We supply flying props and light camera platforms to film sets and stage shows, and we build our own equipment.
We need a six-rotor drone with propeller guards that can fly close to scenery and crew.

1. Quantity: 30 drones a year.
2. It must pass through a 900 mm doorway with its guards on. Ready to fly, it may weigh at most 2.5 kg.
3. Under the hub it carries an inert ornament with the outline of a gun, 300 to 400 mm long, with no bore, moving parts or wiring. The ornament comes off, and a camera or other payload of up to 0.3 kg goes on the same mounts.
4. It must hover for 0.13 h on one charge and draw no more than 420 W while hovering. At full throttle it must lift at least twice its own weight.
5. It runs on 14.8 V lithium-polymer packs with XT90 plugs, which we charge off the craft. A pack must change without tools.
6. The rotors turn at no more than 12,000 rpm. Each rotor's mount must carry 12 N of upward thrust.
7. The guards stand still and shield the outward side of each propeller. A push of 20 N, up or down, at a guard's outermost point must not bring it into the blades, and the motor's bearings must not carry that push.
8. One arm with its motor can be changed on location with hand tools, without soldering and without disturbing the other five.
9. It works outdoors in dry weather, and stands and lands on its own feet on a flat floor.

The designer's answer:

**Thrust, rotor speed and a doorway**

The parts add up to 2.30 kg with the ornament, and the leads to about 0.04 kg, or 23.0 N in all. The full 0.3 kg payload in place of the 0.14 kg ornament makes it 2.50 kg, or 24.5 N at worst, so twice the weight is 49 N, or 8.2 N a rotor. An 8 inch propeller at 12,000 rpm, with a thrust coefficient of about 0.11, gives 0.11 × 1.2 × 200² × 0.2032⁴ = 9 N.

A 7 inch propeller at the same speed gives 9 × (7/8)⁴ = 5.3 N, which is too little. A 10 inch one would save about a fifth of the hover power. Spread out with blades well apart, though, its guards fill the 900 mm doorway. With the rotors drawn in to 275 mm from the centre, its blades pass 21 mm apart, and its longer guard spokes bend nearly twice as far. I take 8 inch and accept the higher power.

With the rotors 275 mm from the centre, neighbouring blade tips are 72 mm apart. The width over the rims is 2 × (275 + 114 + 2.9) = 784 mm.

Each propeller needs about 0.12 N m at full speed, and I allow 0.2 N m for speeding up. A 2214 outrunner of 920 rpm/V gives 10.4 N mm per ampere, so these take 11.6 A and 19.3 A. The motor is rated for 17 A, with 21 A peak. No gearing is needed.

**A still guard above a turning motor**

The rim has to stand level with the blades, about 63 mm above the motor pad. One way is to run the spokes out at pad level and raise the rim on uprights. That keeps the propeller low on the motor. But a 7 mm nylon upright 60 mm tall, pushed sideways with 20 N, bends 20 × 60³ / (3 × 1,700 × 118) = 7 mm, out of 9 mm to the blade tips.

Instead, a fixed aluminium can surrounds the 28 mm motor with 2 mm of air. The spider, three spokes on one hub, sits on the can's neck just under the blades, so the rim needs only short knees. A push goes from spider to can, motor plate and pad, past the bearings. An upward push is the worse one, and loads the can's two outboard screws with 20 × (114 + 18) / 32.5 = 81 N together.

The price is a spindle that carries the propeller's seat 28.5 mm above the motor. It turns in the neck with 0.6 mm all round. A blade strike therefore has a longer lever on the motor's shaft, whose stress is still to be worked out.

The spokes are 4 mm aluminium 7075-T6, tapering from 5.8 mm wide at the hub to 3 mm. If one spoke takes all 20 N, its root sees 20 × 105.5 × 6 / (5.8 × 4²) = 136 MPa, against a yield near 480 MPa. With a working width of 5 mm it bends 20 × 105.5³ / (3 × 71,000 × 26.7) = 4.1 mm at the rim, and about 3.4 mm under the blade tips, where the gap is 10 mm.

**Arms that stay straight**

Arm, motor pad and foot are one printed nylon piece, which saves the clamps that a plain tube needs at both ends. Nylon alone is too soft. Two rails of 4.5 × 11 mm under 12 N over 184 mm would bend about 15 mm. So each rail takes a pultruded carbon strip, 10 × 2 mm on edge. The pair has a second moment of 333 mm⁴ and bends 12 × 184³ / (3 × 130,000 × 333) = 0.6 mm, at 33 MPa.

The root is 19 mm deep and sits between two glass-epoxy plates. They resist the arm's moment as a pair of forces, 12 × 201 / 20.8 = 116 N in each plate.

The ornament hangs 138 mm below the lower plate. Feet that only clear the cradle would leave the craft lying on it, so they reach 144 mm down. Each is a V of two struts about 5 mm thick and 10 mm wide. The six weigh 63 g more than short ones would, and make the arm 165 mm tall in the printer. If one foot lands with twice the craft's weight, 49 N, the arm bends 49 / 12 × 0.6 = 2.5 mm, at 135 MPa in the carbon. Half that force dragging sideways puts 24.5 × 150 × 6 / (10.5 × 10²) = 21 MPa in the foot.

**A flat pack between feet and hub**

A long pack of, say, 140 × 45 × 35 mm would push the ornament 13 mm further down, and the feet with it. It would also sit with its middle 17.5 mm further back, since the ornament's pod begins 45 mm ahead of centre. I specify a square pack of 105 × 80 × 22 mm. A maker may have to build it to that size. The centre of mass is estimated at 3 mm behind the axis, to be checked on the finished craft.

The pack lies in a printed cradle, held by a 2 mm lip at the rear and a strap. The cradle's side walls carry four M3 inserts for the ornament or camera, so that load bypasses the pack.

**One plug, six branches**

For full throttle on a full pack I allow 13.4 A a branch, or 80 A in all, and 120 A while all six rotors speed up. The XT90 carries 90 A and 180 A peak. The lower plate is also the power board, with a 30 A fuse for each branch; fuses and copper aren't in the model yet. There is no main fuse, because it would stop every rotor at once.

Leads run through a tunnel in each arm's root to a 30 A speed controller tied under the lattice. Bullet connectors join it to the motor. The flight controller rides above the deck on four silicone dampers. Its four JST plugs all have different pin counts, so none fits the wrong socket.

**Making thirty sets**

At 180 arms and 180 rims a year, moulds are hard to justify. Arms, rims, trays, case, socket holder, cradle and ornament are powder-printed PA12, with metal inserts where a screw needs a thread, and their hollows are open so that powder gets out. The two centre plates, the deck and the flight controller's board come from a board house. Spiders are laser-cut, then milled at the seat. Motor plates are milled; cans and spindles are turned, then milled. Motors, propellers, speed controllers and connectors are bought. Three spindles have left-hand threads, so that running tightens every propeller.

**Assembly and an arm change**

Each arm is built on the bench with strips, motor, can, spindle and speed controller. The arms go on the lower plate and are soldered before the top plate closes the hub. Deck, controller, cradle and ornament follow. Guards go on before propellers, because the spider drops over the spindle.

To change an arm, undo six screws, two ties and the bullet connectors. The speed controller stays on its leads. For the two rear arms the ornament and cradle come off first, since the cradle covers a lower screw of each.

**Check against the brief**

1. Thirty a year: met; no process here needs a mould.
2. Doorway: met, 784 mm. Mass: 2.34 kg estimated with the ornament, and 2.50 kg with the full payload, which leaves nothing to spare for fuses, copper, stiffer guard spokes and the flight controller's components. So 2.5 kg isn't shown: the printed parts must lose as much as these add; to be weighed.
3. Ornament: met, 361 mm long, with no bore, moving parts or wiring. Payload of 0.3 kg: met on the same four inserts.
4. Hover: to be tested. Ideal power is 161 W at 2.34 kg and 177 W at 2.50 kg, so staying within 420 W takes an overall efficiency of 38 to 42 %. Hovering for 0.13 h takes 55 Wh of the pack's 67 Wh. Lift: 54 / 24.5 = 2.2 times the weight at worst, to be tested.
5. Pack change: met; strap and plug open by hand. A maker has yet to confirm the pack's size, 420 g and 45C.
6. Speed: to be tested. A freshly charged pack could exceed 12,000 rpm, so the flight controller, which measures the pack's voltage, must cap its output to stay within that speed. Its firmware isn't part of this design yet. Thrust of 12 N: met, with 33 MPa in carbon that bears over 1,000 MPa, and about 1 MPa in the nylon beyond it.
7. Guard: met at the outermost point, 3.4 mm of the 10 mm gap. It stands still, shields 82° to either side of that point and keeps the push off the bearings: met. The rim's free ends are weaker: 20 N there would put about 43 MPa in a rim 5.8 mm thick throughout, close to the nylon's strength. So the rim is 7.2 mm thick from 30 mm inside each outer spoke to 18 mm beyond it. That leaves 43 × (5.8 / 7.2)³ = 22 MPa at the spoke and about 29 MPa where the rim thins again, for 1.3 g a rim.
8. Arm change: met.
9. Dry weather: nothing is sealed or needs to be, but the motors' cooling is still to be tested. Feet: met for standing; they reach 144 − 138 = 6 mm below the ornament and 73 mm below the antenna. A camera under the cradle has 115 mm down to the floor. Landing isn't shown: the arm's twist under a dragging foot has to be worked out, and the lattice stiffened if it is too large.

Three more points need testing. The can restricts the motor's cooling, which relies on roof vents and four arches at the foot; if it runs hot, these must grow. The guard's natural frequencies are estimated at 141 to 175 Hz, inside the rotors' range and only just above hover, which takes up to 135 turns a second. The spider's spokes must be stiffened to lift them clear of the full 200. The long feet sway at 100 Hz or less, which the rotors pass as they speed up, and a foot that drags on landing twists its arm, which is softer that way than in bending.

design.py (build123d, millimetres) builds the pieces and their assembly, and ends with product, the parts list, where each made piece names the folder of its shop programs. Its other words: bodies: what moves as one, the first standing still; joins: how the copies of a body hold; joints: a tree, each at 0 in the pose drawn; cables: drawn only; order: each copy with the way it comes from, and how far; show: about six seconds of the product at work; in_place: wound, tied or threaded where it sits; yearly: how many are made in a year; spec: the ratings, loads, sizes and flows of such a product; drives: what moves each axis; tools: tool points with their payload; balances: it walks, flies, swims or balances; tolerances: datums, sizes and fits that matter, by piece. Part 1 of 2:

FILE: design.py
import math

from build123d import *


# Layout. The hub's pieces have +x toward the nose; an arm's have +x outward and z = 0 at its top.
NOSE = 240
ARM_ANGLES = (-30, -90, -150, 150, 90, 30)  # from the nose; the odd rotors turn anticlockwise
ROTOR_R = 275
ARM_TOP = 159
ROOT_H = 19
BOTTOM_T, PLATE_T = 2, 1.6
STANDOFF_H, STANDOFF_R, STANDOFF_STUD, STANDOFF_BORE = 18, 55, 6, 8
BOTTOM_Z = ARM_TOP - ROOT_H - BOTTOM_T
DECK_Z = ARM_TOP + PLATE_T + STANDOFF_H
DECK_TOP = DECK_Z + PLATE_T
M25_CLEAR, M3_CLEAR = 2.8, 3.4
M25_INSERT, M25_INSERT_L = 3.5, 4
M3_INSERT, M3_INSERT_L = 4, 5
INSERT_ROOM = 1.5  # under each insert

# Arm
ARM_W, ARM_H, RAIL_W = 25, 11, 4.5
ROOT_W, ROOT_IN, ROOT_OUT, LEG_OUT = 28, 50, 91, 80
TUNNEL_W, TUNNEL_ROOF = 13, 8
CELL, CELLS, RIB = 21.8, 7, 2.2
LATTICE_END = ROOT_OUT + CELL * CELLS
STRIP, STRIP_END, STRIP_PLAY = (195, 2, 10), 248, 0.15  # a carbon strip on edge in each rail
STRIP_Y = (ARM_W - RAIL_W) / 2
TOP_SCREW_X, TOP_SCREW_Y = (66, 84), 5.5  # between the strips and outside the deck
BOTTOM_SCREW_X, BOTTOM_SCREW_Y = 74, 10.2
ROOT_HOLE_X, ROOT_HOLE_D = 75, 10
ROOT_WINDOW, ROOT_WINDOW_AT = (15, 4.5), (61, -15)
NUT_NOTCH = (9, 8, 5)  # clears the nut of the deck's standoff
PAD_D, PAD_T, PAD_DROP, PAD_NOSE, PAD_LOBE_D = 45, 7, 8, 28, 8
HEAD_POCKET_D, HEAD_POCKET_H = 6.6, 2.2  # clears the motor screws
FOOT_H, FOOT_W, FOOT_STRUT = 150, 10, 4.5  # reaches 6 mm below the ornament
LEAD_WAY_W, LEAD_SLOT_L = 9, 10

# Motor plate and the fixed can that carries the guard, z = 0 on the pad
CAN_D, CAN_ID, CAN_H, CAN_ROOF, CAN_EDGE = 35, 32, 34, 2.5, 1.5
FLANGE_W, FLANGE_T, CAN_SCREW_PITCH = 36, 2, 29  # the square foot of plate and can
PILOT_H, PILOT_PLAY = 1, 0.08
CLIP_HOLE_D, WINDOW_D, WINDOW_PCD = 8, 6, 21
ARCH_W, ARCH_H, ARCH_CORNER = 12, 7, 2
VENTS, VENT_D, VENT_PCD = 6, 5, 23
NECK_D, NECK_BORE, NECK_SHOULDER, NECK_TOP = 14, 8.7, 47, 54.5  # wide enough for the spindle to turn inside
SEAT_D, SEAT_AF, SEAT_PITCH, SEAT_THREAD_Z = 12, 10.5, 0.75, 50  # M12 x 0.75 with two flats
GUARD_NUT_AF, GUARD_NUT_H = 14, 3
EDGE = 0.3  # lead-in on seats and shaft ends

# Outrunner of size 2214, inside the can
MOTOR_D, MOTOR_H, MOTOR_BASE_T = 28, 27, 5
MOTOR_PCD = 19  # four M3 on the 19 mm circle of 22 mm outrunners
MOTOR_Z = FLANGE_T + PILOT_H
MOTOR_TOP = MOTOR_Z + MOTOR_H
STATOR_D, STATOR_H, STATOR_Z, TEETH, COIL_END, TUBE_D = 22, 14, 11.5, 12, 2, 11
AIR_GAP, BELL_WALL, BELL_ROOF, BELL_VENT_D, BELL_VENT_PCD = 0.3, 1, 2, 4.5, 19
SHAFT_D, SHAFT_PITCH, SHAFT_L, SHAFT_PLAIN, SHAFT_PLAY = 5, 0.8, 13, 3.5, 0.02  # M5 propeller shaft, plain at its root
PHASE_D, PHASE_PITCH = 2.3, 2.5

# Spindle: it lengthens the motor's shaft, so that the blades run in the plane of the guard's rim
SPINDLE_D, SPINDLE_TOP, PROP_Z = 7.5, 72, 58.5
SOCKET_PILOT, SOCKET_THREAD, SOCKET_L, SOCKET_CORE = 4, 14.5, 17.5, 4.2  # depths from the bell, and the core hole of M5
COLLAR_D, COLLAR_H, COLLAR_AF, STUD_THREAD_Z = 10, 3, 8, 62

# Propeller, 8 x 4.5 inch: radius, chord and thickness of its sections
PROP_PITCH, PROP_HUB_D, PROP_HUB_H = 114, 13, 6  # the stud takes hubs of 5 to 8
BLADE = ((5, 7, 3.4), (16, 11.5, 2.6), (30, 18, 2), (46, 20.5, 1.7), (64, 19, 1.4), (82, 14.5, 1.1), (95, 9.5, 0.9), (101.5, 4, 0.7))
BLADE_ROOT_ANGLE = 26
PROP_NUT_AF, PROP_NUT_HEX, PROP_NUT_H = 8, 3.2, 5  # DIN 985, M5

# Guard, z = 0 on the neck's shoulder
GUARD_HUB_D, GUARD_PLAY, FLAT_PLAY, FLAT_CORNER = 17, 0.2, 0.06, 1.6  # play across the seat and across its flats
RIM_R, RIM_D, RIM_Z = 114, 5.8, 16.3
RIM_ARC, RIM_END_ARC, RIM_END_R, RIM_DROOP = 70, 82, 118, 8
RIM_THICK_D, RIM_THICK_ARC = 7.2, (45, 69)  # over the outer spokes, for a push on the free ends
SPOKE_ANGLES, SPOKE_ROOT, SPOKE_TIP, SPOKE_T = (-60, 0, 60), 6, 3, 4  # flat spokes that widen toward the hub
KNEE_D, KNEE_R = 7, 6  # the spokes' upturned ends are part of the rim

# Centre plates and deck
TAB_W, TAB_CORNER, TAB_HOLE_D = 30, 2, 8
TOP_TIP, TOP_WAIST = 90, 70
BOTTOM_TIP, BOTTOM_WAIST = 81, 61
TOP_SLOT_R, TOP_SLOT_L, TOP_SLOT_W, TOP_HOLE_D = 42, 30, 9, 44
DECK_R, DECK_HOLE_D = 63, 20
DECK_SLOTS = ((-14, 0, 36, 9, 90), (12, -40, 36, 7, 0))  # x, y, length, width, angle
PAD_R, PAD_Y, BATTERY_PAD = 43, 4, (-8, 6)  # solder pads of the bottom plate

# Damped tray and flight controller
CASE_X = 28
TRAY_W, TRAY_T, TRAY_FOOT, TRAY_PITCH, TRAY_WINDOW = 44, 2, 4, 32, 18
DAMPER_GAP, DAMPER_D, DAMPER_NECK, DAMPER_HEAD, DAMPER_HEAD_H = 10, 11, 5.5, 8, 2
FOAM_W, FOAM_T = 23, 3
LOWER_TRAY_Z = DECK_TOP + TRAY_FOOT
UPPER_TRAY_Z = LOWER_TRAY_Z + TRAY_T + DAMPER_GAP
CASE_Z = UPPER_TRAY_Z + TRAY_T + FOAM_T
CASE_L, CASE_W, CASE_H, CASE_WALL, CASE_CORNER = 54, 58, 16, 1.6, 3
CASE_STEP, CASE_STEP_Y = 6, -5
BOARD_Z, BOARD_T, BOARD_GAP, CASE_SEAM = 5, 1.6, 0.6, 0.3
BOARD_TOP = BOARD_Z + BOARD_T
CASE_SCREWS = ((-20.5, -22.5), (-20.5, 22.5), (14.5, 22.5), (20.5, -22.5))
CASE_BOSS_D, CASE_SINK = 7.5, 3.6
BOARD_FRONT = CASE_L / 2 - CASE_STEP - CASE_WALL - BOARD_GAP
BOARD_REAR = -CASE_L / 2 + CASE_WALL + BOARD_GAP
BOARD_SIDE = CASE_W / 2 - CASE_WALL - BOARD_GAP
# Sockets: the middle of the mouth on the board's edge, the way it faces, width, depth, height. No two have the same number of pins, so each lead fits one only
GH_PITCH, PRESS = 1.25, 0.03
MOTOR_LANES = (3, 2, 1, 6, 5, 4)  # the rotor on each pair of the motor plug's contacts, from -y to +y, so that no leads cross
SHROUD, GH_SIDE, PLUG_IN, GH_PLUG_L, GH_SETBACK = 0.5, 1, 3, 2.7, 0.8
PORT_PLAY, PORT_H = 0.7, 7  # leaves a fingernail's room over each latch
USB_GRIP_W, USB_GRIP_DROP = 11.5, 3.2  # room for the moulded grip of a USB plug
PORTS = {
    "motors": (BOARD_FRONT - GH_SETBACK, 8, 0, 18.3, 4.1, 4.3),  # JST GH, 12 pins
    "power": (BOARD_REAR + GH_SETBACK, -9, 180, 10.8, 4.1, 4.3),  # JST GH, 6 pins
    "radio": (BOARD_REAR + GH_SETBACK, 9, 180, 8.3, 4.1, 4.3),  # JST GH, 4 pins
    "alarm": (-8, GH_SETBACK - BOARD_SIDE, -90, 9.5, 4.1, 4.3),  # JST GH, 5 pins
    "usb": (7, -BOARD_SIDE, -90, 7.5, 5, 2.6),  # USB micro-B
}

# Units on the deck and in the hub
TAPE_T = 1
RADIO, RADIO_AT = (48, 16, 8), (2, 42)
ANTENNA_X, ANTENNA_Y, ANTENNA_Z, ANTENNA_D, ANTENNA_BEND, ANTENNA_CAGE = 20, 83, 72, 3, 12, 20
SMA_D, SMA_PITCH, SMA_L = 6.35, 0.706, 6  # SMA, 1/4-36
BUZZER_D, BUZZER_H, BUZZER_AT = 12, 9, (-48, -8)
SWITCH, SWITCH_AT = (12, 12, 5), (-26, -42)
MODULE, MODULE_X = (25, 22, 10), -47.5
XT90, XT90_NOSE, XT90_POLES = (18, 21, 10.5), (10, 18.5, 8), 11  # XT90 plug, the part of it that goes in, and the pitch of its poles
XT90_FLANGE, XT90_HOLES, XT90_SHROUD, XT90_TAIL = (3, 39, 13), 31, 11, 6  # XT90 panel socket
XT90_X, XT90_Z, FEED_D = -74, 147, 5.3  # the seat of the socket's flange; 10 AWG leads
HOLDER_T, HOLDER_SCREW = 10, (6, 15)
ESC, ESC_X = (44, 25, 8), 120
BULLET_D, BULLET_L, BULLET_X, BULLET_PITCH = 5.5, 40, 178, 8.5
TIE_W, TIE_T, TIE_HEAD = 2.5, 0.8, (4, 4, 3)

# Battery and cradle
BATTERY, BATTERY_EDGE, BATTERY_FRONT = (105, 80, 22), 3, 42  # two stacks of cells side by side: flat, so that ornament and feet reach no further down, and short, so that the craft balances
BATTERY_LEAD_Y = 18  # the middle of its pair of leads
CRADLE_T, CRADLE_WALL_END, CRADLE_LIP = 2, -32, 2
BAY_SPARE, BAY_HEADS = (5, 4, 1.5), 1.5  # a pack that much longer, wider and thicker still goes in, under the heads of the bottom screws
BAY_W, CRADLE_HEADROOM = BATTERY[1] + BAY_SPARE[1], CRADLE_LIP + BAY_SPARE[2] + BAY_HEADS
CRADLE_REAR = BATTERY_FRONT - BATTERY[0] - BAY_SPARE[0] - CRADLE_LIP
CRADLE_SCREW, CRADLE_LUG_T, CRADLE_BOSS_D = (19, BAY_W / 2 + 6), 4, 8
CRADLE_WINDOW, CRADLE_WINDOW_X = (22, 38), (16, -16)
BROACH_HOLE, BROACH_SHANK, BROACH_D, BROACH_H = 4.2, 1.5, 5.56, 1.5  # PEM KF2-M3
CRADLE_Z = BOTTOM_Z - CRADLE_HEADROOM - BATTERY[2] - CRADLE_T
STRAP_X, STRAP_W, STRAP_T, STRAP_SEAT, STRAP_NOTCH = -50, 16, 1, 12, 2

# Inert gun-shaped ornament: plain plastic, no bore, nothing moves
ROD_Z, ROD_D, ROD_START, ROD_END, ROD_SPIGOT = 75, 7, 122, 225, 14
ROD_TIP_D, ROD_TIP_L, ROD_ROOT_D, ROD_SQUARE = 10, 28, 9, 8
PYLON_X, PYLON_D = (-27, 27), 10
SADDLE_Y, SADDLE_END_T, SADDLE_T, SADDLE_GAP = BAY_W / 2 + 4.5, 3, 11, 1
BODY_W, STOCK_W, GRIP_W = 18, 9, 12
BODY = ((ROD_START, 68), (ROD_START, 83), (40, 86), (-70, 86), (-78, 78), (-78, 56), (-40, 48), (26, 48), (36, 64))
STOCK = ((-74, 78), (-136, 74), (-136, 14), (-112, 14), (-92, 46), (-74, 58))
STOCK_WINDOW = ((-90, 66), (-127, 64), (-127, 24), (-116, 24))
GRIP = ((-38, 52), (-58, 56), (-72, 20), (-52, 16))
KEEL = ((8, 52), (-22, 52), (-26, 26), (-24, 0), (0, 0), (2, 26))
POD, POD_Z, POD_X, POD_CORNER, POD_WALL = (25, 30), 106, (45, 79), 8, 2
UNDER_ROD_D, UNDER_ROD_Z, UNDER_ROD_X = 12, 58, (24, 100)
FLUTES, FLUTE_X, FLUTE_PITCH = 4, 54, 14
GROOVES, GROOVE_X, GROOVE_Z, GROOVE_PITCH = 6, 101, 82, 6

UP = (Align.CENTER, Align.CENTER, Align.MIN)
DOWN = (Align.CENTER, Align.CENTER, Align.MAX)


def polar(r, angle):
    return r * math.cos(math.radians(angle)), r * math.sin(math.radians(angle))


def on_arms(points):
    """Points given on one arm, on all six, in the hub's coordinates."""
    return [tuple(Vector(x, y).rotate(Axis.Z, a))[:2] for a in ARM_ANGLES for x, y in points]


TOP_SCREWS = [(x, s * TOP_SCREW_Y) for x in TOP_SCREW_X for s in (-1, 1)]
BOTTOM_SCREWS = [(BOTTOM_SCREW_X, s * BOTTOM_SCREW_Y) for s in (-1, 1)]
MOTOR_SCREWS = [polar(MOTOR_PCD / 2, 45 + 90 * k) for k in range(4)]
CAN_SCREWS = [(i * CAN_SCREW_PITCH / 2, j * CAN_SCREW_PITCH / 2) for i in (-1, 1) for j in (-1, 1)]
WINDOWS = [polar(WINDOW_PCD / 2, 90 * k) for k in range(4)]
KNEES = [polar(RIM_R, angle) for angle in SPOKE_ANGLES]
HOLDER_SCREWS = [(XT90_X + HOLDER_SCREW[0], s * HOLDER_SCREW[1]) for s in (-1, 1)]
ORNAMENT_SCREWS = [(x, s * SADDLE_Y) for x in PYLON_X for s in (-1, 1)]
CRADLE_SCREWS = [(i * CRADLE_SCREW[0], j * CRADLE_SCREW[1]) for i in (-1, 1) for j in (-1, 1)]
TRAY_SCREWS = [polar(TRAY_PITCH / 2, 90 * k) for k in range(4)]
DAMPERS = [(i * TRAY_PITCH / 2, j * TRAY_PITCH / 2) for i in (-1, 1) for j in (-1, 1)]


def half_section(points):
    """The closed outline (radius, z) of a round piece."""
    with BuildSketch(Plane.XZ) as section:
        Polygon(*points, align=None)
    return section.sketch


def make_arm():
    pad_bottom = -PAD_DROP - PAD_T
    neck = ROTOR_R - FLANGE_W / 2 - 1
    with BuildPart() as arm:
        # Plan of root, beam and pad, cut down to the side view
        with BuildSketch():
            side = ((ROOT_IN, ROOT_W / 2), (ROOT_OUT, ROOT_W / 2), (ROOT_OUT + CELL / 2, ARM_W / 2), (LATTICE_END, ARM_W / 2), (ROTOR_R - PAD_D / 4, PAD_D / 2 - 3.5))
            Polygon(*[(x, -y) for x, y in side], *side[::-1], align=None)
            with Locations((ROTOR_R, 0)):
                Circle(PAD_D / 2)
                with Locations(*CAN_SCREWS):
                    Circle(PAD_LOBE_D / 2)
            with Locations((ROTOR_R + PAD_NOSE - 11, 0)):
                Circle(11)
        extrude(amount=-ROOT_H)
        with BuildSketch(Plane.XZ):
            end = ROTOR_R + PAD_NOSE + 1
            Polygon((ROOT_IN, -ROOT_H), (LEG_OUT, -ROOT_H), (ESC_X - ESC[0] / 2 - 1, -ARM_H), (LATTICE_END - 8, -ARM_H), (neck - 4, pad_bottom), (end, pad_bottom),
                    (end, -PAD_DROP), (neck, -PAD_DROP), (neck - 7, 0), (ROOT_IN, 0), align=None)
        extrude(amount=PAD_D, both=True, mode=Mode.INTERSECT)
        # Crossed lattice between the rails
        inner = ARM_W - 2 * RAIL_W
        with BuildSketch():
            with Locations(((ROOT_OUT + LATTICE_END) / 2, 0)):
                Rectangle(CELL * CELLS, inner)
                with GridLocations(CELL, 0, CELLS + 1, 1):
                    for way in (-1, 1):
                        Rectangle(math.hypot(CELL, inner) + RIB, RIB, rotation=way * math.degrees(math.atan2(inner, CELL)), mode=Mode.SUBTRACT)
        extrude(amount=-ROOT_H, mode=Mode.SUBTRACT)
        # Tunnel for the supply and signal leads, and lightening of the root
        with Locations(((ROOT_IN + ROOT_OUT) / 2 - 1, 0, -TUNNEL_ROOF)):
            Box(ROOT_OUT - ROOT_IN, TUNNEL_W, ROOT_H, align=DOWN, mode=Mode.SUBTRACT)
        with Locations((ROOT_OUT, 0, -ARM_H)):
            Box(CELL, TUNNEL_W, ROOT_H, align=DOWN, mode=Mode.SUBTRACT)
        with BuildSketch(Plane.XZ):
            with Locations(ROOT_WINDOW_AT):
                SlotOverall(*ROOT_WINDOW)
        extrude(amount=ROOT_W, both=True, mode=Mode.SUBTRACT)
        with Locations((ROOT_HOLE_X, 0)):
            Hole(ROOT_HOLE_D / 2, TUNNEL_ROOF + 1)
        with Locations((ROOT_IN, 0)):
            Box(*NUT_NOTCH, align=(Align.MIN, Align.CENTER, Align.MAX), mode=Mode.SUBTRACT)
        # The strips slide in through the root; beyond it their slots are open below, for the epoxy
        for side in (-1, 1):
            with Locations((STRIP_END, side * STRIP_Y, STRIP[2] - ARM_H)):
                for start, depth in ((ROOT_IN, STRIP[2] + 2 * STRIP_PLAY), (LEG_OUT, ROOT_H)):
                    Box(STRIP_END - start, STRIP[1] + 2 * STRIP_PLAY, depth, align=(Align.MAX, Align.CENTER, Align.MAX), mode=Mode.SUBTRACT)
        # Seats of the inserts
        with Locations(*TOP_SCREWS):
            Hole(M25_INSERT / 2, M25_INSERT_L + INSERT_ROOM)
        with Locations(*[(x, y, -ROOT_H) for x, y in BOTTOM_SCREWS]):
            Cylinder(M25_INSERT / 2, M25_INSERT_L + INSERT_ROOM, align=UP, mode=Mode.SUBTRACT)
        # Motor pad: inserts for the can, room for the motor's screws, air windows, way for the phase leads
        with Locations((ROTOR_R, 0, -PAD_DROP)):
            for places, d, depth in ((CAN_SCREWS, M25_INSERT, M25_INSERT_L + INSERT_ROOM), (MOTOR_SCREWS, HEAD_POCKET_D, HEAD_POCKET_H), (WINDOWS, WINDOW_D, PAD_T)):
                with Locations(*places):
                    Cylinder(d / 2, depth, align=DOWN, mode=Mode.SUBTRACT)
        for length, top in ((LEAD_SLOT_L, 0), (neck - LATTICE_END + 10, -ARM_H)):
            with Locations((neck, 0, top)):
                Box(length, LEAD_WAY_W, ROOT_H, align=(Align.MAX, Align.CENTER, Align.MAX), mode=Mode.SUBTRACT)
        # V-shaped foot
        with BuildSketch(Plane.XZ.offset(-FOOT_W / 2)):
            with Locations((ROTOR_R, pad_bottom)):
                heel, toe = -FOOT_STRUT / 2, PAD_NOSE - 2
                Polygon((heel - 1, 0), (heel - 1, -FOOT_H), (heel + FOOT_STRUT + 1, -FOOT_H), (toe, -4), (toe, 0), align=None)
                Polygon((heel + FOOT_STRUT, 0), (heel + FOOT_STRUT, -FOOT_H + 25), (toe - FOOT_STRUT - 1, -3), (toe - FOOT_STRUT - 1, 0), align=None, mode=Mode.SUBTRACT)
            fillet(vertices().group_by(Axis.Y)[0], 2.5)
        extrude(amount=FOOT_W)
    return arm.part


def make_guard_rim():
    with BuildPart() as guard:
        with BuildLine() as rim:
            middle = CenterArc((0, 0), RIM_R, -RIM_ARC, 2 * RIM_ARC)
            for end, way in ((0, -1), (1, 1)):
                TangentArc(middle @ end, (*polar(RIM_END_R, way * RIM_END_ARC), -RIM_DROOP), tangent=(middle % end) * way)
        path = rim.wire().moved(Pos(0, 0, RIM_Z))
        with BuildSketch(Plane(path @ 0, z_dir=path % 0)):
            Circle(RIM_D / 2)
        sweep(path=path)
        fillet([face.edge() for face in guard.faces().filter_by(GeomType.PLANE)], 2)
        # Thicker over the two outer spokes
        for start in (RIM_THICK_ARC[0], -RIM_THICK_ARC[1]):
            with BuildSketch(Plane.XZ.rotated((0, 0, start))):
                with Locations((RIM_R, RIM_Z)):
                    Circle(RIM_THICK_D / 2)
            revolve(axis=Axis.Z, revolution_arc=RIM_THICK_ARC[1] - RIM_THICK_ARC[0])
        # A knee comes down to the end of each spoke
        for angle in SPOKE_ANGLES:
            with BuildSketch(Plane.XZ.rotated((0, 0, angle))):
                with Locations((RIM_R - KNEE_D / 2 - KNEE_R, SPOKE_T + KNEE_R + 1)):
                    Rectangle(KNEE_R + 1, KNEE_R + 1, align=(Align.MIN, Align.MAX))
                    Circle(KNEE_R, mode=Mode.SUBTRACT)
            extrude(amount=SPOKE_TIP / 2, both=True)
        with Locations(*[(x, y, SPOKE_T) for x, y in KNEES]):
            Cylinder(KNEE_D / 2, RIM_Z - SPOKE_T, align=UP)
            Cylinder(M25_INSERT / 2, M25_INSERT_L + INSERT_ROOM, align=UP, mode=Mode.SUBTRACT)
    return guard.part


def make_guard_spider():
    """Three spokes under the blades; the two flats in its hub keep it from turning on the can."""
    with BuildPart() as spider:
        with BuildSketch() as plan:
            with Locations(*[Rot(0, 0, angle) for angle in SPOKE_ANGLES]):
                Polygon((0, -SPOKE_ROOT / 2), (RIM_R, -SPOKE_TIP / 2), (RIM_R, SPOKE_TIP / 2), (0, SPOKE_ROOT / 2), align=None)
            Circle(GUARD_HUB_D / 2)
            with Locations(*KNEES):
                Circle(KNEE_D / 2)
            corners = [v for v in plan.vertices() if v.X > 0 and abs(v.Y) > EDGE]
            fillet([v for v in corners if math.hypot(v.X, v.Y) < RIM_R - KNEE_D / 4], SPOKE_T / 2)
        extrude(amount=SPOKE_T)
        with BuildSketch() as seat:
            Circle((SEAT_D + GUARD_PLAY) / 2)
            Rectangle(GUARD_HUB_D, SEAT_AF + FLAT_PLAY, mode=Mode.INTERSECT)
            fillet([v for v in seat.vertices() if abs(v.Y) > EDGE], FLAT_CORNER)
        extrude(amount=SPOKE_T, mode=Mode.SUBTRACT)
        chamfer(spider.faces().sort_by(Axis.Z)[0].inner_wires()[0].edges(), EDGE)
        with Locations(*KNEES):
            Hole(M25_CLEAR / 2)
    return spider.part


def star(tip, waist):
    """A centre plate's outline: six tabs, with a hollow arc between each two."""
    with BuildSketch() as outline:
        with BuildLine():
            for angle in ARM_ANGLES:
                right, left, following = (Vector(tip, side * TAB_W / 2).rotate(Axis.Z, angle + more) for side, more in ((-1, 0), (1, 0), (-1, 60)))
                Line(right, left)
                ThreePointArc(left, polar(waist, angle + 30), following)
        make_face()
        fillet(outline.vertices(), TAB_CORNER)
    return outline.sketch


def make_top_plate():
    with BuildPart() as plate:
        with BuildSketch():
            add(star(TOP_TIP, TOP_WAIST))
            Circle(TOP_HOLE_D / 2, mode=Mode.SUBTRACT)
            with PolarLocations(TOP_SLOT_R, 6):
                SlotOverall(TOP_SLOT_L, TOP_SLOT_W, rotation=90, mode=Mode.SUBTRACT)
            with Locations(*on_arms([(ROOT_HOLE_X, 0)])):
                Circle(TAB_HOLE_D / 2, mode=Mode.SUBTRACT)
        extrude(amount=PLATE_T)
        with Locations(*on_arms(TOP_SCREWS), *HOLDER_SCREWS):
            Hole(M25_CLEAR / 2)
        with Locations(*on_arms([(STANDOFF_R, 0)])):
            Hole(M3_CLEAR / 2)
    return plate.part


def make_bottom_plate():
    """The power distribution board."""
    with BuildPart() as plate:
        extrude(star(BOTTOM_TIP, BOTTOM_WAIST), amount=BOTTOM_T, dir=(0, 0, 1))
        with Locations(*on_arms(BOTTOM_SCREWS)):
            Hole(M25_CLEAR / 2)
        with Locations(*CRADLE_SCREWS):
            Hole(BROACH_HOLE / 2)
    return plate.part


def make_deck():
    with BuildPart() as deck:
        with BuildSketch():
            Circle(DECK_R)
            with Locations((CASE_X, 0)):
                Circle(DECK_HOLE_D / 2, mode=Mode.SUBTRACT)
            for x, y, length, width, angle in DECK_SLOTS:
                with Locations((x, y)):
                    SlotOverall(length, width, rotation=angle, mode=Mode.SUBTRACT)
        extrude(amount=PLATE_T)
        with Locations(*on_arms([(STANDOFF_R, 0)]), *[(CASE_X + x, y) for x, y in TRAY_SCREWS]):
            Hole(M3_CLEAR / 2)
    return deck.part


def case_plan(inset, corner):
    """The case seen from above, stepped back where the motor socket stands."""
    x, y, step = CASE_L / 2 - inset, CASE_W / 2 - inset, CASE_STEP_Y - inset
    with BuildSketch() as plan:
        Polygon((-x, -y), (x, -y), (x, step), (x - CASE_STEP, step), (x - CASE_STEP, y), (-x, y), align=None)
        fillet(plan.vertices(), corner)
    return plan.sketch


def port_place(name):
    """On the board's top, at the socket's mouth, with +x pointing out of the case."""
    x, y, facing = PORTS[name][:3]
    return Location((x, y, BOARD_TOP), (0, 0, facing))


def make_case_lid():
    with BuildPart() as lid:
        extrude(Pos(0, 0, BOARD_TOP) * case_plan(0, CASE_CORNER - 0.5), amount=CASE_H - BOARD_TOP)
        chamfer(lid.edges().group_by(Axis.Z)[-1], 0.8)
        extrude(Pos(0, 0, BOARD_TOP) * case_plan(CASE_WALL, 1), amount=CASE_H - BOARD_TOP - CASE_WALL, mode=Mode.SUBTRACT)
        with Locations(*[(x, y, BOARD_TOP) for x, y in CASE_SCREWS]):
            Cylinder(CASE_BOSS_D / 2, CASE_H - BOARD_TOP - CASE_WALL, align=UP)
            Cylinder(M25_INSERT / 2, M25_INSERT_L + INSERT_ROOM, align=UP, mode=Mode.SUBTRACT)
        for name, (*_, width, _, _) in PORTS.items():
            with Locations(port_place(name)):
                Box(4 * CASE_WALL, USB_GRIP_W if name == "usb" else width + 2 * PORT_PLAY, PORT_H, align=UP, mode=Mode.SUBTRACT)
    return lid.part


def make_antenna():
    """Cloverleaf antenna on a semi-rigid stem; the origin is on the receiver's side face."""
    out = ANTENNA_Y - RADIO_AT[1] - RADIO[1] / 2
    drop = DECK_TOP + TAPE_T + RADIO[2] / 2 - ANTENNA_Z
    with BuildPart() as antenna:
        with BuildLine() as stem:
            FilletPolyline((0, SMA_L, 0), (0, out, 0), (0, out, -drop - ANTENNA_CAGE / 4), radius=ANTENNA_BEND)
        with BuildSketch(Plane.XZ.offset(-SMA_L)):
            Circle(ANTENNA_D / 2)
        sweep(path=stem.wire())
        with BuildSketch(Plane.XZ.offset(-1)):
            Circle(4)
        extrude(amount=-SMA_L - 2)
        with BuildSketch(Plane.XZ):
            Circle(SMA_D / 2)
        extrude(amount=-SMA_L, mode=Mode.SUBTRACT)
        lobe = ANTENNA_CAGE / 4
        with Locations((0, out, -drop)):
            with PolarLocations(lobe + 0.3, 3):
                with Locations(Rot(50, 0, 0)):
                    Cylinder(lobe + 0.5, 1)
                    Cylinder(lobe - 0.5, 1, mode=Mode.SUBTRACT)
            Cylinder(ANTENNA_D / 2 + 1, 7)
    return antenna.part


def side_view(points, width):
    """A side outline with rounded corners, on the plane from which it is drawn out to that width."""
    with BuildSketch(Plane.XZ.offset(-width / 2)) as view:
        Polygon(*points, align=None)
        fillet(view.vertices(), 2)
    return view.sketch


def make_inert_gun_body():
    """An ornament of one piece with blind pockets, cross slots and no bore, in the hub's coordinates."""
    with BuildPart() as body:
        for outline, width in ((BODY, BODY_W), (STOCK, STOCK_W), (GRIP, GRIP_W), (KEEL, STOCK_W)):
            extrude(side_view(outline, width), amount=width, dir=(0, -1, 0))
        extrude(side_view(STOCK_WINDOW, BODY_W), amount=BODY_W, dir=(0, -1, 0), mode=Mode.SUBTRACT)
        top = max(z for _, z in BODY)
        # Hollow from above, between and behind the pylons
        with Locations((0, 0, top), (-52, 0, top)):
            Box(36, BODY_W - 4, 28, align=DOWN, mode=Mode.SUBTRACT)
        # Two pylons, each with a saddle that reaches out to the cradle's walls
        ridge, end = CRADLE_Z - SADDLE_GAP, SADDLE_Y + CRADLE_BOSS_D / 2
        half = ((end - CRADLE_BOSS_D, ridge), (end - CRADLE_BOSS_D, CRADLE_Z), (end, CRADLE_Z), (end, CRADLE_Z - SADDLE_END_T), (end - CRADLE_BOSS_D, CRADLE_Z - SADDLE_END_T), (PYLON_D / 2 + 1, ridge - SADDLE_T))
        for x in PYLON_X:
            with BuildSketch(Plane.YZ.offset(x)):
                Polygon(*half[::-1], *[(-y, z) for y, z in half], align=None)
            extrude(amount=PYLON_D / 2 + 0.5, both=True)
            with Locations((x, 0, top - 1)):
                Cylinder(PYLON_D / 2, ridge - top, align=UP)
        with Locations(*[(x, y, CRADLE_Z) for x, y in ORNAMENT_SCREWS]):
            Hole(M3_CLEAR / 2, SADDLE_END_T)
        # Blind pod on its saddle, open to the rear
        with Locations((sum(POD_X) / 2, 0, top - 2)):
            Box(20, STOCK_W, POD_Z - top - POD[1] / 2 + 3, align=UP)
        with BuildSketch(Plane.YZ.offset(POD_X[0])):
            with Locations((0, POD_Z)):
                RectangleRounded(*POD, POD_CORNER)
        extrude(amount=POD_X[1] - POD_X[0])
        fillet(body.edges(Select.LAST).group_by(Axis.X)[-1], POD_WALL)
        with BuildSketch(Plane.YZ.offset(POD_X[0])):
            with Locations((0, POD_Z)):
                RectangleRounded(POD[0] - 2 * POD_WALL, POD[1] - 2 * POD_WALL, POD_CORNER - POD_WALL)
        extrude(amount=POD_X[1] - POD_X[0] - POD_WALL, mode=Mode.SUBTRACT)
        # Round bar under the fore end
        with BuildSketch(Plane.YZ.offset(UNDER_ROD_X[0])):
            with Locations((0, UNDER_ROD_Z)):
                Circle(UNDER_ROD_D / 2)
        extrude(amount=UNDER_ROD_X[1] - UNDER_ROD_X[0])
        with Locations((UNDER_ROD_X[1] - 14, 0, UNDER_ROD_Z)):
            Box(14, 6, 12, align=UP)
        # Cross slots and ribbed back of the fore end, and the blind seat of the rod
        with BuildSketch(Plane.XZ):
            with Locations(*[(FLUTE_X + k * FLUTE_PITCH, ROD_Z) for k in range(FLUTES)]):
                SlotOverall(10, 6)
            with Locations((GROOVE_X, top)):
                with GridLocations(GROOVE_PITCH, 0, GROOVES, 1):
                    Rectangle(GROOVE_PITCH / 2, 2 * (top - GROOVE_Z))
        extrude(amount=BODY_W, both=True, mode=Mode.SUBTRACT)
        with BuildSketch(Plane.YZ.offset(ROD_START)):
            with Locations((0, ROD_Z)):
                Rectangle(ROD_SQUARE + 0.3, ROD_SQUARE + 0.3)
        extrude(amount=-ROD_SPIGOT - 0.5, mode=Mode.SUBTRACT)
    return body.part


def make_inert_gun_rod():
    """Solid; the origin is on the body's front face."""
    length = ROD_END - ROD_START
    with BuildPart() as rod:
        with BuildSketch():
            Polygon((0, 0), (length, 0), (length, ROD_TIP_D / 2 - 1), (length - 1, ROD_TIP_D / 2), (length - ROD_TIP_L + 2, ROD_TIP_D / 2), (length - ROD_TIP_L, ROD_D / 2),
                    (14, ROD_ROOT_D / 2), (12, ROD_TIP_D / 2 + 1), (0, ROD_TIP_D / 2 + 1), align=None)
        revolve(axis=Axis.X)
        with BuildSketch(Plane.YZ):
            Rectangle(ROD_SQUARE, ROD_SQUARE)
        extrude(amount=-ROD_SPIGOT)
        with BuildSketch(Plane.XZ):
            Polygon((22, 0), (40, 0), (38, 14), (33, 14), align=None)
        extrude(amount=1.5, both=True)
    return rod.part


def flange_plan():
    with BuildSketch() as plan:
        RectangleRounded(FLANGE_W, FLANGE_W, (FLANGE_W - CAN_SCREW_PITCH) / 2)
        with Locations(*CAN_SCREWS):
            Circle(M25_CLEAR / 2, mode=Mode.SUBTRACT)
    return plan.sketch


def make_motor_plate():
    """Carries the motor and centres the can on it, so that no screw clamps nylon"""
    with BuildPart() as plate:
        extrude(flange_plan(), amount=FLANGE_T)
        Cylinder((CAN_ID - PILOT_PLAY) / 2, MOTOR_Z, align=UP)
        Hole(CLIP_HOLE_D / 2)
        with Locations(*WINDOWS):
            Hole(WINDOW_D / 2)
        with Locations(*MOTOR_SCREWS):
            Hole(M3_CLEAR / 2)
    return plate.part


def make_motor_can():
    """Stands still round the motor, and takes a knock on the guard to the arm, past the motor's shaft and bearings."""
    outer, inner, bore, neck, seat, roof = CAN_D / 2, CAN_ID / 2, NECK_BORE / 2, NECK_D / 2, SEAT_D / 2, CAN_H - CAN_ROOF
    with BuildPart() as can:
        extrude(Pos(0, 0, FLANGE_T) * flange_plan(), amount=FLANGE_T)
        revolve(half_section([
            (0, FLANGE_T), (outer, FLANGE_T), (outer, CAN_H - CAN_EDGE), (outer - CAN_EDGE, CAN_H), (neck + 1, CAN_H), (neck, CAN_H + 1), (neck, NECK_SHOULDER),
            (seat, NECK_SHOULDER), (seat, NECK_TOP - 0.5), (seat - 0.5, NECK_TOP), (0, NECK_TOP)]), Axis.Z)
        revolve(half_section([
            (0, FLANGE_T), (inner + EDGE, FLANGE_T), (inner, FLANGE_T + EDGE), (inner, roof), (bore, roof), (bore, NECK_TOP), (0, NECK_TOP)]), Axis.Z, mode=Mode.SUBTRACT)
        with Locations(*[(0, side * (SEAT_AF / 2 + 1), NECK_SHOULDER) for side in (-1, 1)]):
            Box(SEAT_D, 2, NECK_TOP - NECK_SHOULDER, align=UP, mode=Mode.SUBTRACT)
        # Air comes in through the roof and leaves by four arches; the inboard one passes the phase leads
        with PolarLocations(VENT_PCD / 2, VENTS):
            Hole(VENT_D / 2)
        for side in (Plane.XZ, Plane.YZ):
            with BuildSketch(side):
                with Locations((0, FLANGE_T)):
                    RectangleRounded(ARCH_W, 2 * ARCH_H, ARCH_CORNER)
            extrude(amount=FLANGE_W, both=True, mode=Mode.SUBTRACT)
    return can.part


def make_prop_spindle():
    """Screws onto the motor's shaft, while a pin through the vents holds the bell. Both hands have this shape; only the threads differ."""
    outer, stud, core, collar = SPINDLE_D / 2, SHAFT_D / 2, SOCKET_CORE / 2, COLLAR_D / 2
    with BuildPart() as spindle:
        revolve(half_section([
            (stud + EDGE, MOTOR_TOP), (outer, MOTOR_TOP), (outer, PROP_Z - COLLAR_H), (collar, PROP_Z - COLLAR_H), (collar, PROP_Z), (stud, PROP_Z),
            (stud, SPINDLE_TOP - 0.5), (stud - 0.5, SPINDLE_TOP), (0, SPINDLE_TOP), (0, MOTOR_TOP + SOCKET_L + 0.6 * core), (core, MOTOR_TOP + SOCKET_L),
            (core, MOTOR_TOP + SOCKET_THREAD), (stud, MOTOR_TOP + SOCKET_THREAD), (stud, MOTOR_TOP + EDGE)]), Axis.Z)
        with Locations(*[(0, side * (COLLAR_AF / 2 + 1), PROP_Z) for side in (-1, 1)]):
            Box(COLLAR_D, 2, COLLAR_H, align=DOWN, mode=Mode.SUBTRACT)
    return spindle.part


def ring(bore, outside, height, z=0):
    with BuildPart() as part:
        with BuildSketch(Plane.XY.offset(z)):
            Circle(outside / 2)
            Circle(bore / 2, mode=Mode.SUBTRACT)
        extrude(amount=height)
    return part.part


def make_motor_stator():
    """The bought motor's fixed part: base, bearing tube and wound core; its bearings are left out"""
    with BuildPart() as stator:
        with Locations((0, 0, MOTOR_Z)):
            Cylinder(MOTOR_D / 2, MOTOR_BASE_T, align=UP)
            Cylinder(TUBE_D / 2, STATOR_Z + STATOR_H + COIL_END - MOTOR_Z, align=UP)
        with Locations(*MOTOR_SCREWS):
            Hole(3 / 2)
        with Locations(*WINDOWS):
            Hole(BELL_VENT_D / 2)
        with BuildSketch(Plane.XY.offset(STATOR_Z)):
            Circle(STATOR_D / 2)
            with PolarLocations(STATOR_D / 2, TEETH, start_angle=180 / TEETH):
                Rectangle(STATOR_D / 3, 1.2, mode=Mode.SUBTRACT)
        extrude(amount=STATOR_H)
        with Locations((0, 0, STATOR_Z + STATOR_H / 2)):
            with PolarLocations(STATOR_D / 2 - 3, TEETH):
                Box(4, 2.8, STATOR_H + 2 * COIL_END)
        Hole(SHAFT_D / 2 + SHAFT_PLAY)
    return stator.part


def make_motor_bell():
    """The bought motor's turning part, balanced by its maker: bell, magnets and shaft. Both hands have this shape"""
    outer, skirt, magnets, stud, plain = MOTOR_D / 2, MOTOR_D / 2 - BELL_WALL, STATOR_D / 2 + AIR_GAP, SHAFT_D / 2, (SHAFT_D - SHAFT_PLAY) / 2
    mouth, roof, tip = MOTOR_Z + MOTOR_BASE_T + 1, MOTOR_TOP - BELL_ROOF, MOTOR_TOP + SHAFT_L
    with BuildPart() as bell:
        revolve(half_section([
            (0, MOTOR_Z + 1), (plain, MOTOR_Z + 1), (plain, roof), (skirt, roof), (skirt, STATOR_Z + STATOR_H), (magnets, STATOR_Z + STATOR_H), (magnets, STATOR_Z),
            (skirt, STATOR_Z), (skirt, mouth), (outer, mouth), (outer, MOTOR_TOP - 1), (outer - 1, MOTOR_TOP), (plain, MOTOR_TOP), (plain, MOTOR_TOP + SHAFT_PLAIN),
            (stud, MOTOR_TOP + SHAFT_PLAIN), (stud, tip - 0.5), (stud - 0.5, tip), (0, tip)]), Axis.Z)
        with Locations((0, 0, MOTOR_TOP)):
            with PolarLocations(BELL_VENT_PCD / 2, VENTS):
                Hole(BELL_VENT_D / 2, BELL_ROOF)
    return bell.part


def make_propeller(hand):
    """hand 1 lifts when it turns anticlockwise, seen from above; -1 when clockwise."""
    with BuildPart() as blade:
        for r, chord, thickness in BLADE:
            angle = min(math.degrees(math.atan2(PROP_PITCH, 2 * math.pi * r)), BLADE_ROOT_ANGLE if r > PROP_HUB_D / 2 else BLADE_ROOT_ANGLE / 2)
            turn = lambda along, up: Vector(hand * along * chord, (up - 0.5) * thickness).rotate(Axis.Z, hand * angle)
            with BuildSketch(Plane.YZ.offset(r)):
                with BuildLine():
                    Spline(turn(-0.5, 0.25), turn(-0.15, 0.8), turn(0.2, 1), turn(0.42, 0.8), turn(0.5, 0.4))
                    Polyline(turn(0.5, 0.4), turn(0.42, 0), turn(-0.5, 0), turn(-0.5, 0.25))
                make_face()
        loft()
    with BuildPart() as propeller:
        Cylinder(PROP_HUB_D / 2, PROP_HUB_H, align=UP)
        with Locations((0, 0, PROP_HUB_H / 2 + 0.3)):
            with PolarLocations(0, 2):
                add(blade.part)
        Hole(SHAFT_D / 2 + 0.03)
    return propeller.part


def make_nut(d, across_flats, height):
    with BuildPart() as nut:
        with BuildSketch():
            RegularPolygon(across_flats / 2, 6, major_radius=False)
            Circle(d / 2, mode=Mode.SUBTRACT)
        extrude(amount=height)
        corner = across_flats * 0.6
        revolve(half_section([(0, 0), (across_flats / 2, 0), (corner, 0.4), (corner, height - 0.4), (across_flats / 2, height), (0, height)]), Axis.Z, mode=Mode.INTERSECT)
    return nut.part


def make_lock_nut(d, across_flats, hex_h, height):
    with BuildPart() as nut:
        add(make_nut(d, across_flats, hex_h))
        revolve(half_section([(d / 2, hex_h), (across_flats / 2 - 0.15, hex_h), (across_flats / 2 - 0.55, height), (d / 2, height)]), Axis.Z)
    return nut.part


def make_screw(d, length, head_d, head_h, key, button=False):
    crown = [(head_d / 2, 0.25), (head_d / 2 - 0.6, head_h * 0.65), (key * 0.65, head_h)] if button else [(head_d / 2, head_h - 0.25), (head_d / 2 - 0.25, head_h)]
    with BuildPart() as screw:
        revolve(half_section([(0, -length), (d / 2 - 0.3, -length), (d / 2, 0.3 - length), (d / 2, 0), (head_d / 2, 0), *crown, (0, head_h)]), Axis.Z)
        with BuildSketch(Plane.XY.offset(head_h)):
            RegularPolygon(key / 2, 6, major_radius=False)
        extrude(amount=-head_h * 0.55, mode=Mode.SUBTRACT)
    return screw.part


def make_broaching_nut():
    shank = (BROACH_HOLE + PRESS) / 2  # its knurl cuts into the board
    with BuildPart() as nut:
        revolve(half_section([(1.5, -BROACH_SHANK), (shank, -BROACH_SHANK), (shank, 0), (BROACH_D / 2, 0), (BROACH_D / 2, BROACH_H), (1.5, BROACH_H)]), Axis.Z)
    return nut.part


def make_standoff():
    with BuildPart() as standoff:
        with BuildSketch():
            RegularPolygon(5.5 / 2, 6, major_radius=False)
        extrude(amount=STANDOFF_H)
        Cylinder(3 / 2, STANDOFF_STUD, align=DOWN)
        with Locations((0, 0, STANDOFF_H)):
            Hole(3 / 2, STANDOFF_BORE)
    return standoff.part


def tray_plan():
    with BuildSketch() as plan:
        RectangleRounded(TRAY_W, TRAY_W, (TRAY_W - TRAY_PITCH) / 2)
        with Locations(*DAMPERS):
            Circle(DAMPER_NECK / 2, mode=Mode.SUBTRACT)
    return plan.sketch


def make_lower_tray():
    with BuildPart() as tray:
        extrude(tray_plan(), amount=TRAY_T)
        with BuildSketch():
            RectangleRounded(TRAY_WINDOW, TRAY_WINDOW, 4)
        extrude(amount=TRAY_T, mode=Mode.SUBTRACT)
        with Locations(*TRAY_SCREWS):
            Cylinder(4, TRAY_FOOT, align=DOWN)
            Hole(M3_CLEAR / 2)
    return tray.part


def make_upper_tray():
    with BuildPart() as tray:
        extrude(tray_plan(), amount=TRAY_T)
        # Way for the key to the case screws
        with Locations(*CASE_SCREWS):
            Hole(M25_CLEAR / 2)
    return tray.part


def make_damper():
    neck, head, ball = DAMPER_NECK / 2, DAMPER_HEAD / 2, DAMPER_D / 2
    half = [(1.5, DAMPER_GAP / 2 + TRAY_T + DAMPER_HEAD_H), (neck, DAMPER_GAP / 2 + TRAY_T + DAMPER_HEAD_H), (head, DAMPER_GAP / 2 + TRAY_T + 0.6), (head, DAMPER_GAP / 2 + TRAY_T),
            (neck, DAMPER_GAP / 2 + TRAY_T), (neck, DAMPER_GAP / 2), (head, DAMPER_GAP / 2)]
    with BuildPart() as damper:
        with BuildSketch(Plane.XZ):
            with BuildLine():
                Polyline(*[(r, -z) for r, z in half[::-1]], *half)
                ThreePointArc((head, DAMPER_GAP / 2), (ball, 0), (head, -DAMPER_GAP / 2))
            make_face()
        revolve(axis=Axis.Z)
    return damper.part


def make_case_base():
    with BuildPart() as base:
        extrude(case_plan(0, CASE_CORNER - 0.5), amount=BOARD_TOP - CASE_SEAM, dir=(0, 0, 1))
        extrude(Pos(0, 0, CASE_WALL) * case_plan(CASE_WALL, 1), amount=CASE_H, dir=(0, 0, 1), mode=Mode.SUBTRACT)
        with Locations(*CASE_SCREWS):
            Cylinder(CASE_BOSS_D / 2, BOARD_Z, align=UP)
            Hole(M25_CLEAR / 2)
            Cylinder(2.5, CASE_SINK, align=UP, mode=Mode.SUBTRACT)
        with Locations(port_place("usb")):
            Box(4 * CASE_WALL, USB_GRIP_W, USB_GRIP_DROP, align=DOWN, mode=Mode.SUBTRACT)
    return base.part


def make_flight_controller_board():
    with BuildPart() as board:
        extrude(case_plan(CASE_WALL + BOARD_GAP, 1), amount=BOARD_T, dir=(0, 0, 1))
        with Locations(*CASE_SCREWS):
            Hole(M25_CLEAR / 2)
    return board.part


def make_socket(name, side=GH_SIDE):
    """A shrouded socket behind its mouth at x = 0."""
    width, depth, height = PORTS[name][3:]
    with BuildPart() as socket:
        Box(depth, width, height, align=(Align.MAX, Align.CENTER, Align.MIN))
        with Locations((0, 0, height / 2)):
            Box(PLUG_IN, width - 2 * side, height - 2 * SHROUD, align=(Align.MAX, Align.CENTER, Align.CENTER), mode=Mode.SUBTRACT)
    return socket.part


def make_plug(name):
    width, _, height = PORTS[name][3:]
    with BuildPart() as plug:
        with Locations((0, 0, height / 2)):
            Box(PLUG_IN, width - 2 * GH_SIDE + PRESS, height - 2 * SHROUD + PRESS, align=(Align.MAX, Align.CENTER, Align.CENTER))
            Box(GH_PLUG_L, width - 2 * GH_SIDE + PRESS, height - SHROUD / 2, align=(Align.MIN, Align.CENTER, Align.CENTER))
    return plug.part


def block(length, width, height, corner=0):
    """A plain bought unit or tape, standing on z = 0, its long edges rounded."""
    with BuildPart() as unit:
        Box(length, width, height, align=UP)
        if corner:
            fillet(unit.edges().filter_by(Axis.X), corner)
    return unit.part


def make_receiver():
    with BuildPart() as receiver:
        add(block(*RADIO, 0.6))
        with BuildSketch(Plane.XZ.offset(-RADIO[1] / 2)):
            with Locations((ANTENNA_X - RADIO_AT[0], RADIO[2] / 2)):
                Circle(SMA_D / 2)
        extrude(amount=-SMA_L)
    return receiver.part


def make_buzzer():
    with BuildPart() as buzzer:
        Cylinder(BUZZER_D / 2, BUZZER_H, align=UP)
        with Locations((0, 0, BUZZER_H)):
            Hole(1, 2)
    return buzzer.part


def make_safety_switch():
    with BuildPart() as switch:
        Box(*SWITCH, align=UP)
        Cylinder(3.5, SWITCH[2] + 3, align=UP)
    return switch.part


def make_socket_holder():
    """Hangs from the top plate and takes the battery plug's pull; the origin is on the socket's axis, at its flange"""
    top, low = ARM_TOP - XT90_Z, XT90[2] / 2
    with BuildPart() as holder:
        with BuildSketch(Plane.XY.offset(top)):
            RectangleRounded(HOLDER_T, XT90_FLANGE[1], 1, align=(Align.MIN, Align.CENTER))
        extrude(amount=-top - low)
        Box(HOLDER_T, XT90[1] + 0.6, XT90[2] + 0.6, align=(Align.MIN, Align.CENTER, Align.CENTER), mode=Mode.SUBTRACT)
        with Locations(*[(x - XT90_X, y, top) for x, y in HOLDER_SCREWS]):
            Hole(M25_INSERT / 2, M25_INSERT_L + INSERT_ROOM)
        with BuildSketch(Plane.YZ):
            with GridLocations(XT90_HOLES, 0, 2, 1):
                Circle(M3_INSERT / 2)
        extrude(amount=M3_INSERT_L + INSERT_ROOM, mode=Mode.SUBTRACT)
    return holder.part


def xt90_nose(more=0):
    """The mating section; two cut corners let the plug in one way only."""
    with BuildSketch(Plane.YZ) as nose:
        Rectangle(XT90_NOSE[1] + more, XT90_NOSE[2] + more)
        chamfer(nose.vertices().group_by(Axis.X)[0], 2.5)
    return nose.sketch


def make_battery_socket():
    mouth = XT90_FLANGE[0] + XT90_SHROUD
    with BuildPart() as socket:
        with BuildSketch(Plane.YZ):
            RectangleRounded(*XT90_FLANGE[1:], 3)
            with GridLocations(XT90_HOLES, 0, 2, 1):
                Circle(M3_CLEAR / 2, mode=Mode.SUBTRACT)
        extrude(amount=-XT90_FLANGE[0])
        with Locations((XT90_TAIL, 0)):
            Box(XT90_TAIL + mouth, *XT90[1:], align=(Align.MAX, Align.CENTER, Align.CENTER))
        extrude(Pos(-mouth, 0) * xt90_nose(), amount=XT90_NOSE[0], dir=(1, 0, 0), mode=Mode.SUBTRACT)
    return socket.part


def make_battery_plug():
    with BuildPart() as plug:
        extrude(xt90_nose(PRESS), amount=XT90_NOSE[0], dir=(1, 0, 0))
        Box(*XT90, align=(Align.MAX, Align.CENTER, Align.CENTER))
    return plug.part


def make_bullet_connector():
    """Three mated pairs, each in its own sleeve, drawn as the bundle that the tie makes of them"""
    with BuildPart() as bullets:
        with BuildSketch(Plane.YZ):
            with GridLocations(BULLET_PITCH, 0, 3, 1):
                Circle(BULLET_D / 2 - 0.3)
        extrude(amount=BULLET_L / 2, both=True)
        with BuildSketch(Plane.YZ):
            RectangleRounded(ARM_W, BULLET_D, 2)
        extrude(amount=BULLET_L / 2 - 7, both=True)
    return bullets.part


def make_tie(height):
    """A cable tie, drawn tight round the arm and what hangs under it; z = 0 on the arm's top."""
    with BuildPart() as tie:
        with BuildSketch(Plane.YZ) as bundle:
            Rectangle(ARM_W, height, align=(Align.CENTER, Align.MAX))
            fillet(bundle.vertices().group_by(Axis.Y)[0], 2)
            inside = bundle.face()
            offset(amount=TIE_T)
            add(inside, mode=Mode.SUBTRACT)
        extrude(amount=TIE_W / 2, both=True)
        with Locations((0, 0, -height - TIE_T / 2)):
            Box(*TIE_HEAD, align=DOWN)
    return tie.part

def make_battery_strap():
    """Drawn tight over the pack's round edges and round the cradle; z = 0 under the cradle's floor"""
    wall, top = BAY_W / 2 + CRADLE_T, CRADLE_T + BATTERY[2]
    across, up = wall - BATTERY[1] / 2 + BATTERY_EDGE, top - BATTERY_EDGE - STRAP_SEAT
    lean = math.atan2(across, up) - math.asin(BATTERY_EDGE / math.hypot(across, up))
    half = ((wall, 0), (wall, STRAP_SEAT), (wall - (top - STRAP_SEAT) * math.tan(lean), top))
    with BuildPart() as strap:
        with BuildSketch(Plane.YZ) as bundle:
            Polygon(*half, *[(-y, z) for y, z in half[::-1]], align=None)
            fillet(bundle.vertices().group_by(Axis.Y)[-1], BATTERY_EDGE)
            inside = bundle.face()
            offset(amount=STRAP_T)
            add(inside, mode=Mode.SUBTRACT)
        extrude(amount=STRAP_W / 2, both=True)
    return strap.part


def make_battery_cradle():
    """In the hub's coordinates, with z = 0 under its floor"""
    inner, front, top = BAY_W / 2, BATTERY_FRONT + CRADLE_T, BOTTOM_Z - CRADLE_Z
    bay_end, lip_top = CRADLE_REAR + CRADLE_LIP, CRADLE_T + CRADLE_LIP
    behind, before, flank = STRAP_X - STRAP_W / 2 - 0.5, STRAP_X + STRAP_W / 2 + 0.5, STRAP_SEAT + STRAP_NOTCH
    with BuildPart() as cradle:
        with BuildSketch():
            with Locations((CRADLE_REAR, 0)):
                RectangleRounded(front - CRADLE_REAR, 2 * (inner + CRADLE_T), CRADLE_T, align=(Align.MIN, Align.CENTER))
        extrude(amount=top)
        with Locations((BATTERY_FRONT, 0, CRADLE_T)):
            Box(BATTERY_FRONT - bay_end, BAY_W, top, align=(Align.MAX, Align.CENTER, Align.MIN), mode=Mode.SUBTRACT)
        # The walls fall away past a notch for the strap to a lip, which the pack is lifted over; between the screws they have a window
        with BuildSketch(Plane.XZ):
            Polygon((CRADLE_WALL_END, top), (CRADLE_REAR, top), (CRADLE_REAR, lip_top), (bay_end, lip_top),
                    (behind, flank), (behind, STRAP_SEAT), (before, STRAP_SEAT), (before, flank), align=None)
            with Locations((0, top / 2 + 1)):
                RectangleRounded(24, top - 14, 5)
        extrude(amount=BATTERY[1], both=True, mode=Mode.SUBTRACT)
        with BuildSketch(Plane.YZ.offset(BATTERY_FRONT)):
            with Locations((0, top)):
                RectangleRounded(2 * inner - 12, top + 6, 5)
        extrude(amount=CRADLE_T, mode=Mode.SUBTRACT)
        # Air windows in the floor
        with BuildSketch():
            with Locations(*[(x, 0) for x in CRADLE_WINDOW_X]):
                RectangleRounded(*CRADLE_WINDOW, 5)
        extrude(amount=CRADLE_T, mode=Mode.SUBTRACT)
        for x, y in CRADLE_SCREWS:
            with Locations((x, y, top)):
                Cylinder(5, CRADLE_LUG_T, align=DOWN)
                with Locations((0, math.copysign(2.5, -y))):
                    Box(10, 5, CRADLE_LUG_T, align=DOWN)
                Hole(M3_CLEAR / 2, CRADLE_LUG_T)
        # The walls carry the ornament, so that its load passes the pack by
        with Locations(*ORNAMENT_SCREWS):
            Cylinder(CRADLE_BOSS_D / 2, M3_INSERT_L + 2 * INSERT_ROOM, align=UP)
            Cylinder(M3_INSERT / 2, M3_INSERT_L + INSERT_ROOM, align=UP, mode=Mode.SUBTRACT)
    return cradle.part


# Places
HUB = Pos(0, 0, FOOT_H + PAD_T + PAD_DROP - ARM_TOP) * Rot(0, 0, NOSE)  # the feet stand on the floor, at 0
ARMS = [HUB * Rot(0, 0, angle) * Pos(0, 0, ARM_TOP) for angle in ARM_ANGLES]
MOTORS = [arm * Pos(ROTOR_R, 0, -PAD_DROP) for arm in ARMS]
CASE = HUB * Pos(CASE_X, 0, CASE_Z)
FLIP = Rot(180, 0, 0)
GUARDS = [motor * Pos(0, 0, NECK_SHOULDER) for motor in MOTORS]
INLET = HUB * Pos(XT90_X, 0, XT90_Z)
REARWARD = Rot(0, -90, 0)
MODULE_Z = BOTTOM_Z + BOTTOM_T + TAPE_T
PLUG_X = XT90_X - XT90_FLANGE[0] - XT90_SHROUD
UNITS_Z = DECK_TOP + TAPE_T

if __name__ == "__main__":
    arm, strip, rim, spider = make_arm(), block(*STRIP), make_guard_rim(), make_guard_spider()
    motor_plate, can, spindle, stator, bell = make_motor_plate(), make_motor_can(), make_prop_spindle(), make_motor_stator(), make_motor_bell()
    propeller_ccw, propeller_cw = make_propeller(1), make_propeller(-1)
    prop_nut, guard_nut = make_lock_nut(SHAFT_D, PROP_NUT_AF, PROP_NUT_HEX, PROP_NUT_H), make_nut(SEAT_D, GUARD_NUT_AF, GUARD_NUT_H)
    m25x6, m3x12, m3x8 = make_screw(2.5, 6, 4.5, 2.5, 2), make_screw(3, 12, 5.5, 3, 2.5), make_screw(3, 8, 5.7, 1.65, 2, button=True)
    m25x6_button, m25x8_button = (make_screw(2.5, length, 4.7, 1.4, 1.5, button=True) for length in (6, 8))
    m25_insert, m3_insert = ring(2.5, M25_INSERT, M25_INSERT_L, -M25_INSERT_L), ring(3, M3_INSERT, M3_INSERT_L, -M3_INSERT_L)
    lock_nut, broaching_nut, standoff, damper = make_lock_nut(3, 5.5, 2.4, 4), make_broaching_nut(), make_standoff(), make_damper()
    esc, bullet = block(*ESC, 2), make_bullet_connector()
    esc_tie, lead_tie = (make_tie(ARM_H + under) for under in (ESC[2], BULLET_D))
    small_tape = block(10, 10, TAPE_T)
    assembly = Compound(children=[
        HUB * Pos(0, 0, BOTTOM_Z) * make_bottom_plate(),  # Bottom plate-1
        HUB * Pos(0, 0, ARM_TOP) * make_top_plate(),  # Top plate-1
        *[a * arm for a in ARMS],  # Arm
        *[a * place * m25_insert for a in ARMS for place in [Pos(x, y) for x, y in TOP_SCREWS] + [Pos(x, y, -ROOT_H) * FLIP for x, y in BOTTOM_SCREWS]],  # Arm insert
        *[a * Pos(STRIP_END - STRIP[0] / 2, side * STRIP_Y, -ARM_H) * strip for a in ARMS for side in (-1, 1)],  # Carbon strip
        *[a * Pos(x, y, PLATE_T) * m25x6 for a in ARMS for x, y in TOP_SCREWS],  # Top screw
        *[a * Pos(x, y, -ROOT_H - BOTTOM_T) * FLIP * m25x6_button for a in ARMS for x, y in BOTTOM_SCREWS],  # Bottom screw
        *[m * Pos(x, y) * m25_insert for m in MOTORS for x, y in CAN_SCREWS],  # Pad insert
        *[m * motor_plate for m in MOTORS],  # Motor plate
        *[m * stator for m in MOTORS[0::2]],  # Motor stator RH
        *[m * stator for m in MOTORS[1::2]],  # Motor stator LH
        *[m * bell for m in MOTORS[0::2]],  # Motor bell RH
        *[m * bell for m in MOTORS[1::2]],  # Motor bell LH
        *[m * Pos(x, y) * FLIP * m3x8 for m in MOTORS for x, y in MOTOR_SCREWS],  # Motor screw
        *[m * can for m in MOTORS],  # Motor can
        *[m * Pos(x, y, 2 * FLANGE_T) * m25x8_button for m in MOTORS for x, y in CAN_SCREWS],  # Can screw
        *[m * spindle for m in MOTORS[0::2]],  # Prop spindle RH
        *[m * spindle for m in MOTORS[1::2]],  # Prop spindle LH
        *[m * Pos(0, 0, PROP_Z) * propeller_ccw for m in MOTORS[0::2]],  # Propeller CCW
        *[m * Pos(0, 0, PROP_Z) * propeller_cw for m in MOTORS[1::2]],  # Propeller CW
        *[m * Pos(0, 0, PROP_Z + PROP_HUB_H) * prop_nut for m in MOTORS[0::2]],  # Prop nut RH
        *[m * Pos(0, 0, PROP_Z + PROP_HUB_H) * prop_nut for m in MOTORS[1::2]],  # Prop nut LH
        *[g * spider for g in GUARDS],  # Guard spider
        *[g * rim for g in GUARDS],  # Guard rim
        *[g * Pos(x, y, SPOKE_T) * FLIP * m25_insert for g in GUARDS for x, y in KNEES],  # Rim insert
        *[g * Pos(x, y) * FLIP * m25x8_button for g in GUARDS for x, y in KNEES],  # Rim screw
        *[g * Pos(0, 0, SPOKE_T) * guard_nut for g in GUARDS],  # Guard nut
        *[a * Pos(ESC_X, 0, -ARM_H - ESC[2]) * esc for a in ARMS],  # Speed controller
        *[a * Pos(ESC_X, 0) * esc_tie for a in ARMS],  # Controller tie
        *[a * Pos(BULLET_X, 0, -ARM_H - BULLET_D / 2) * bullet for a in ARMS],  # Bullet connector
        *[a * Pos(BULLET_X, 0) * lead_tie for a in ARMS],  # Lead tie
        *[a * Pos(STANDOFF_R, 0, PLATE_T) * standoff for a in ARMS],  # Standoff
        *[a * Pos(STANDOFF_R, 0) * FLIP * lock_nut for a in ARMS],  # Standoff nut
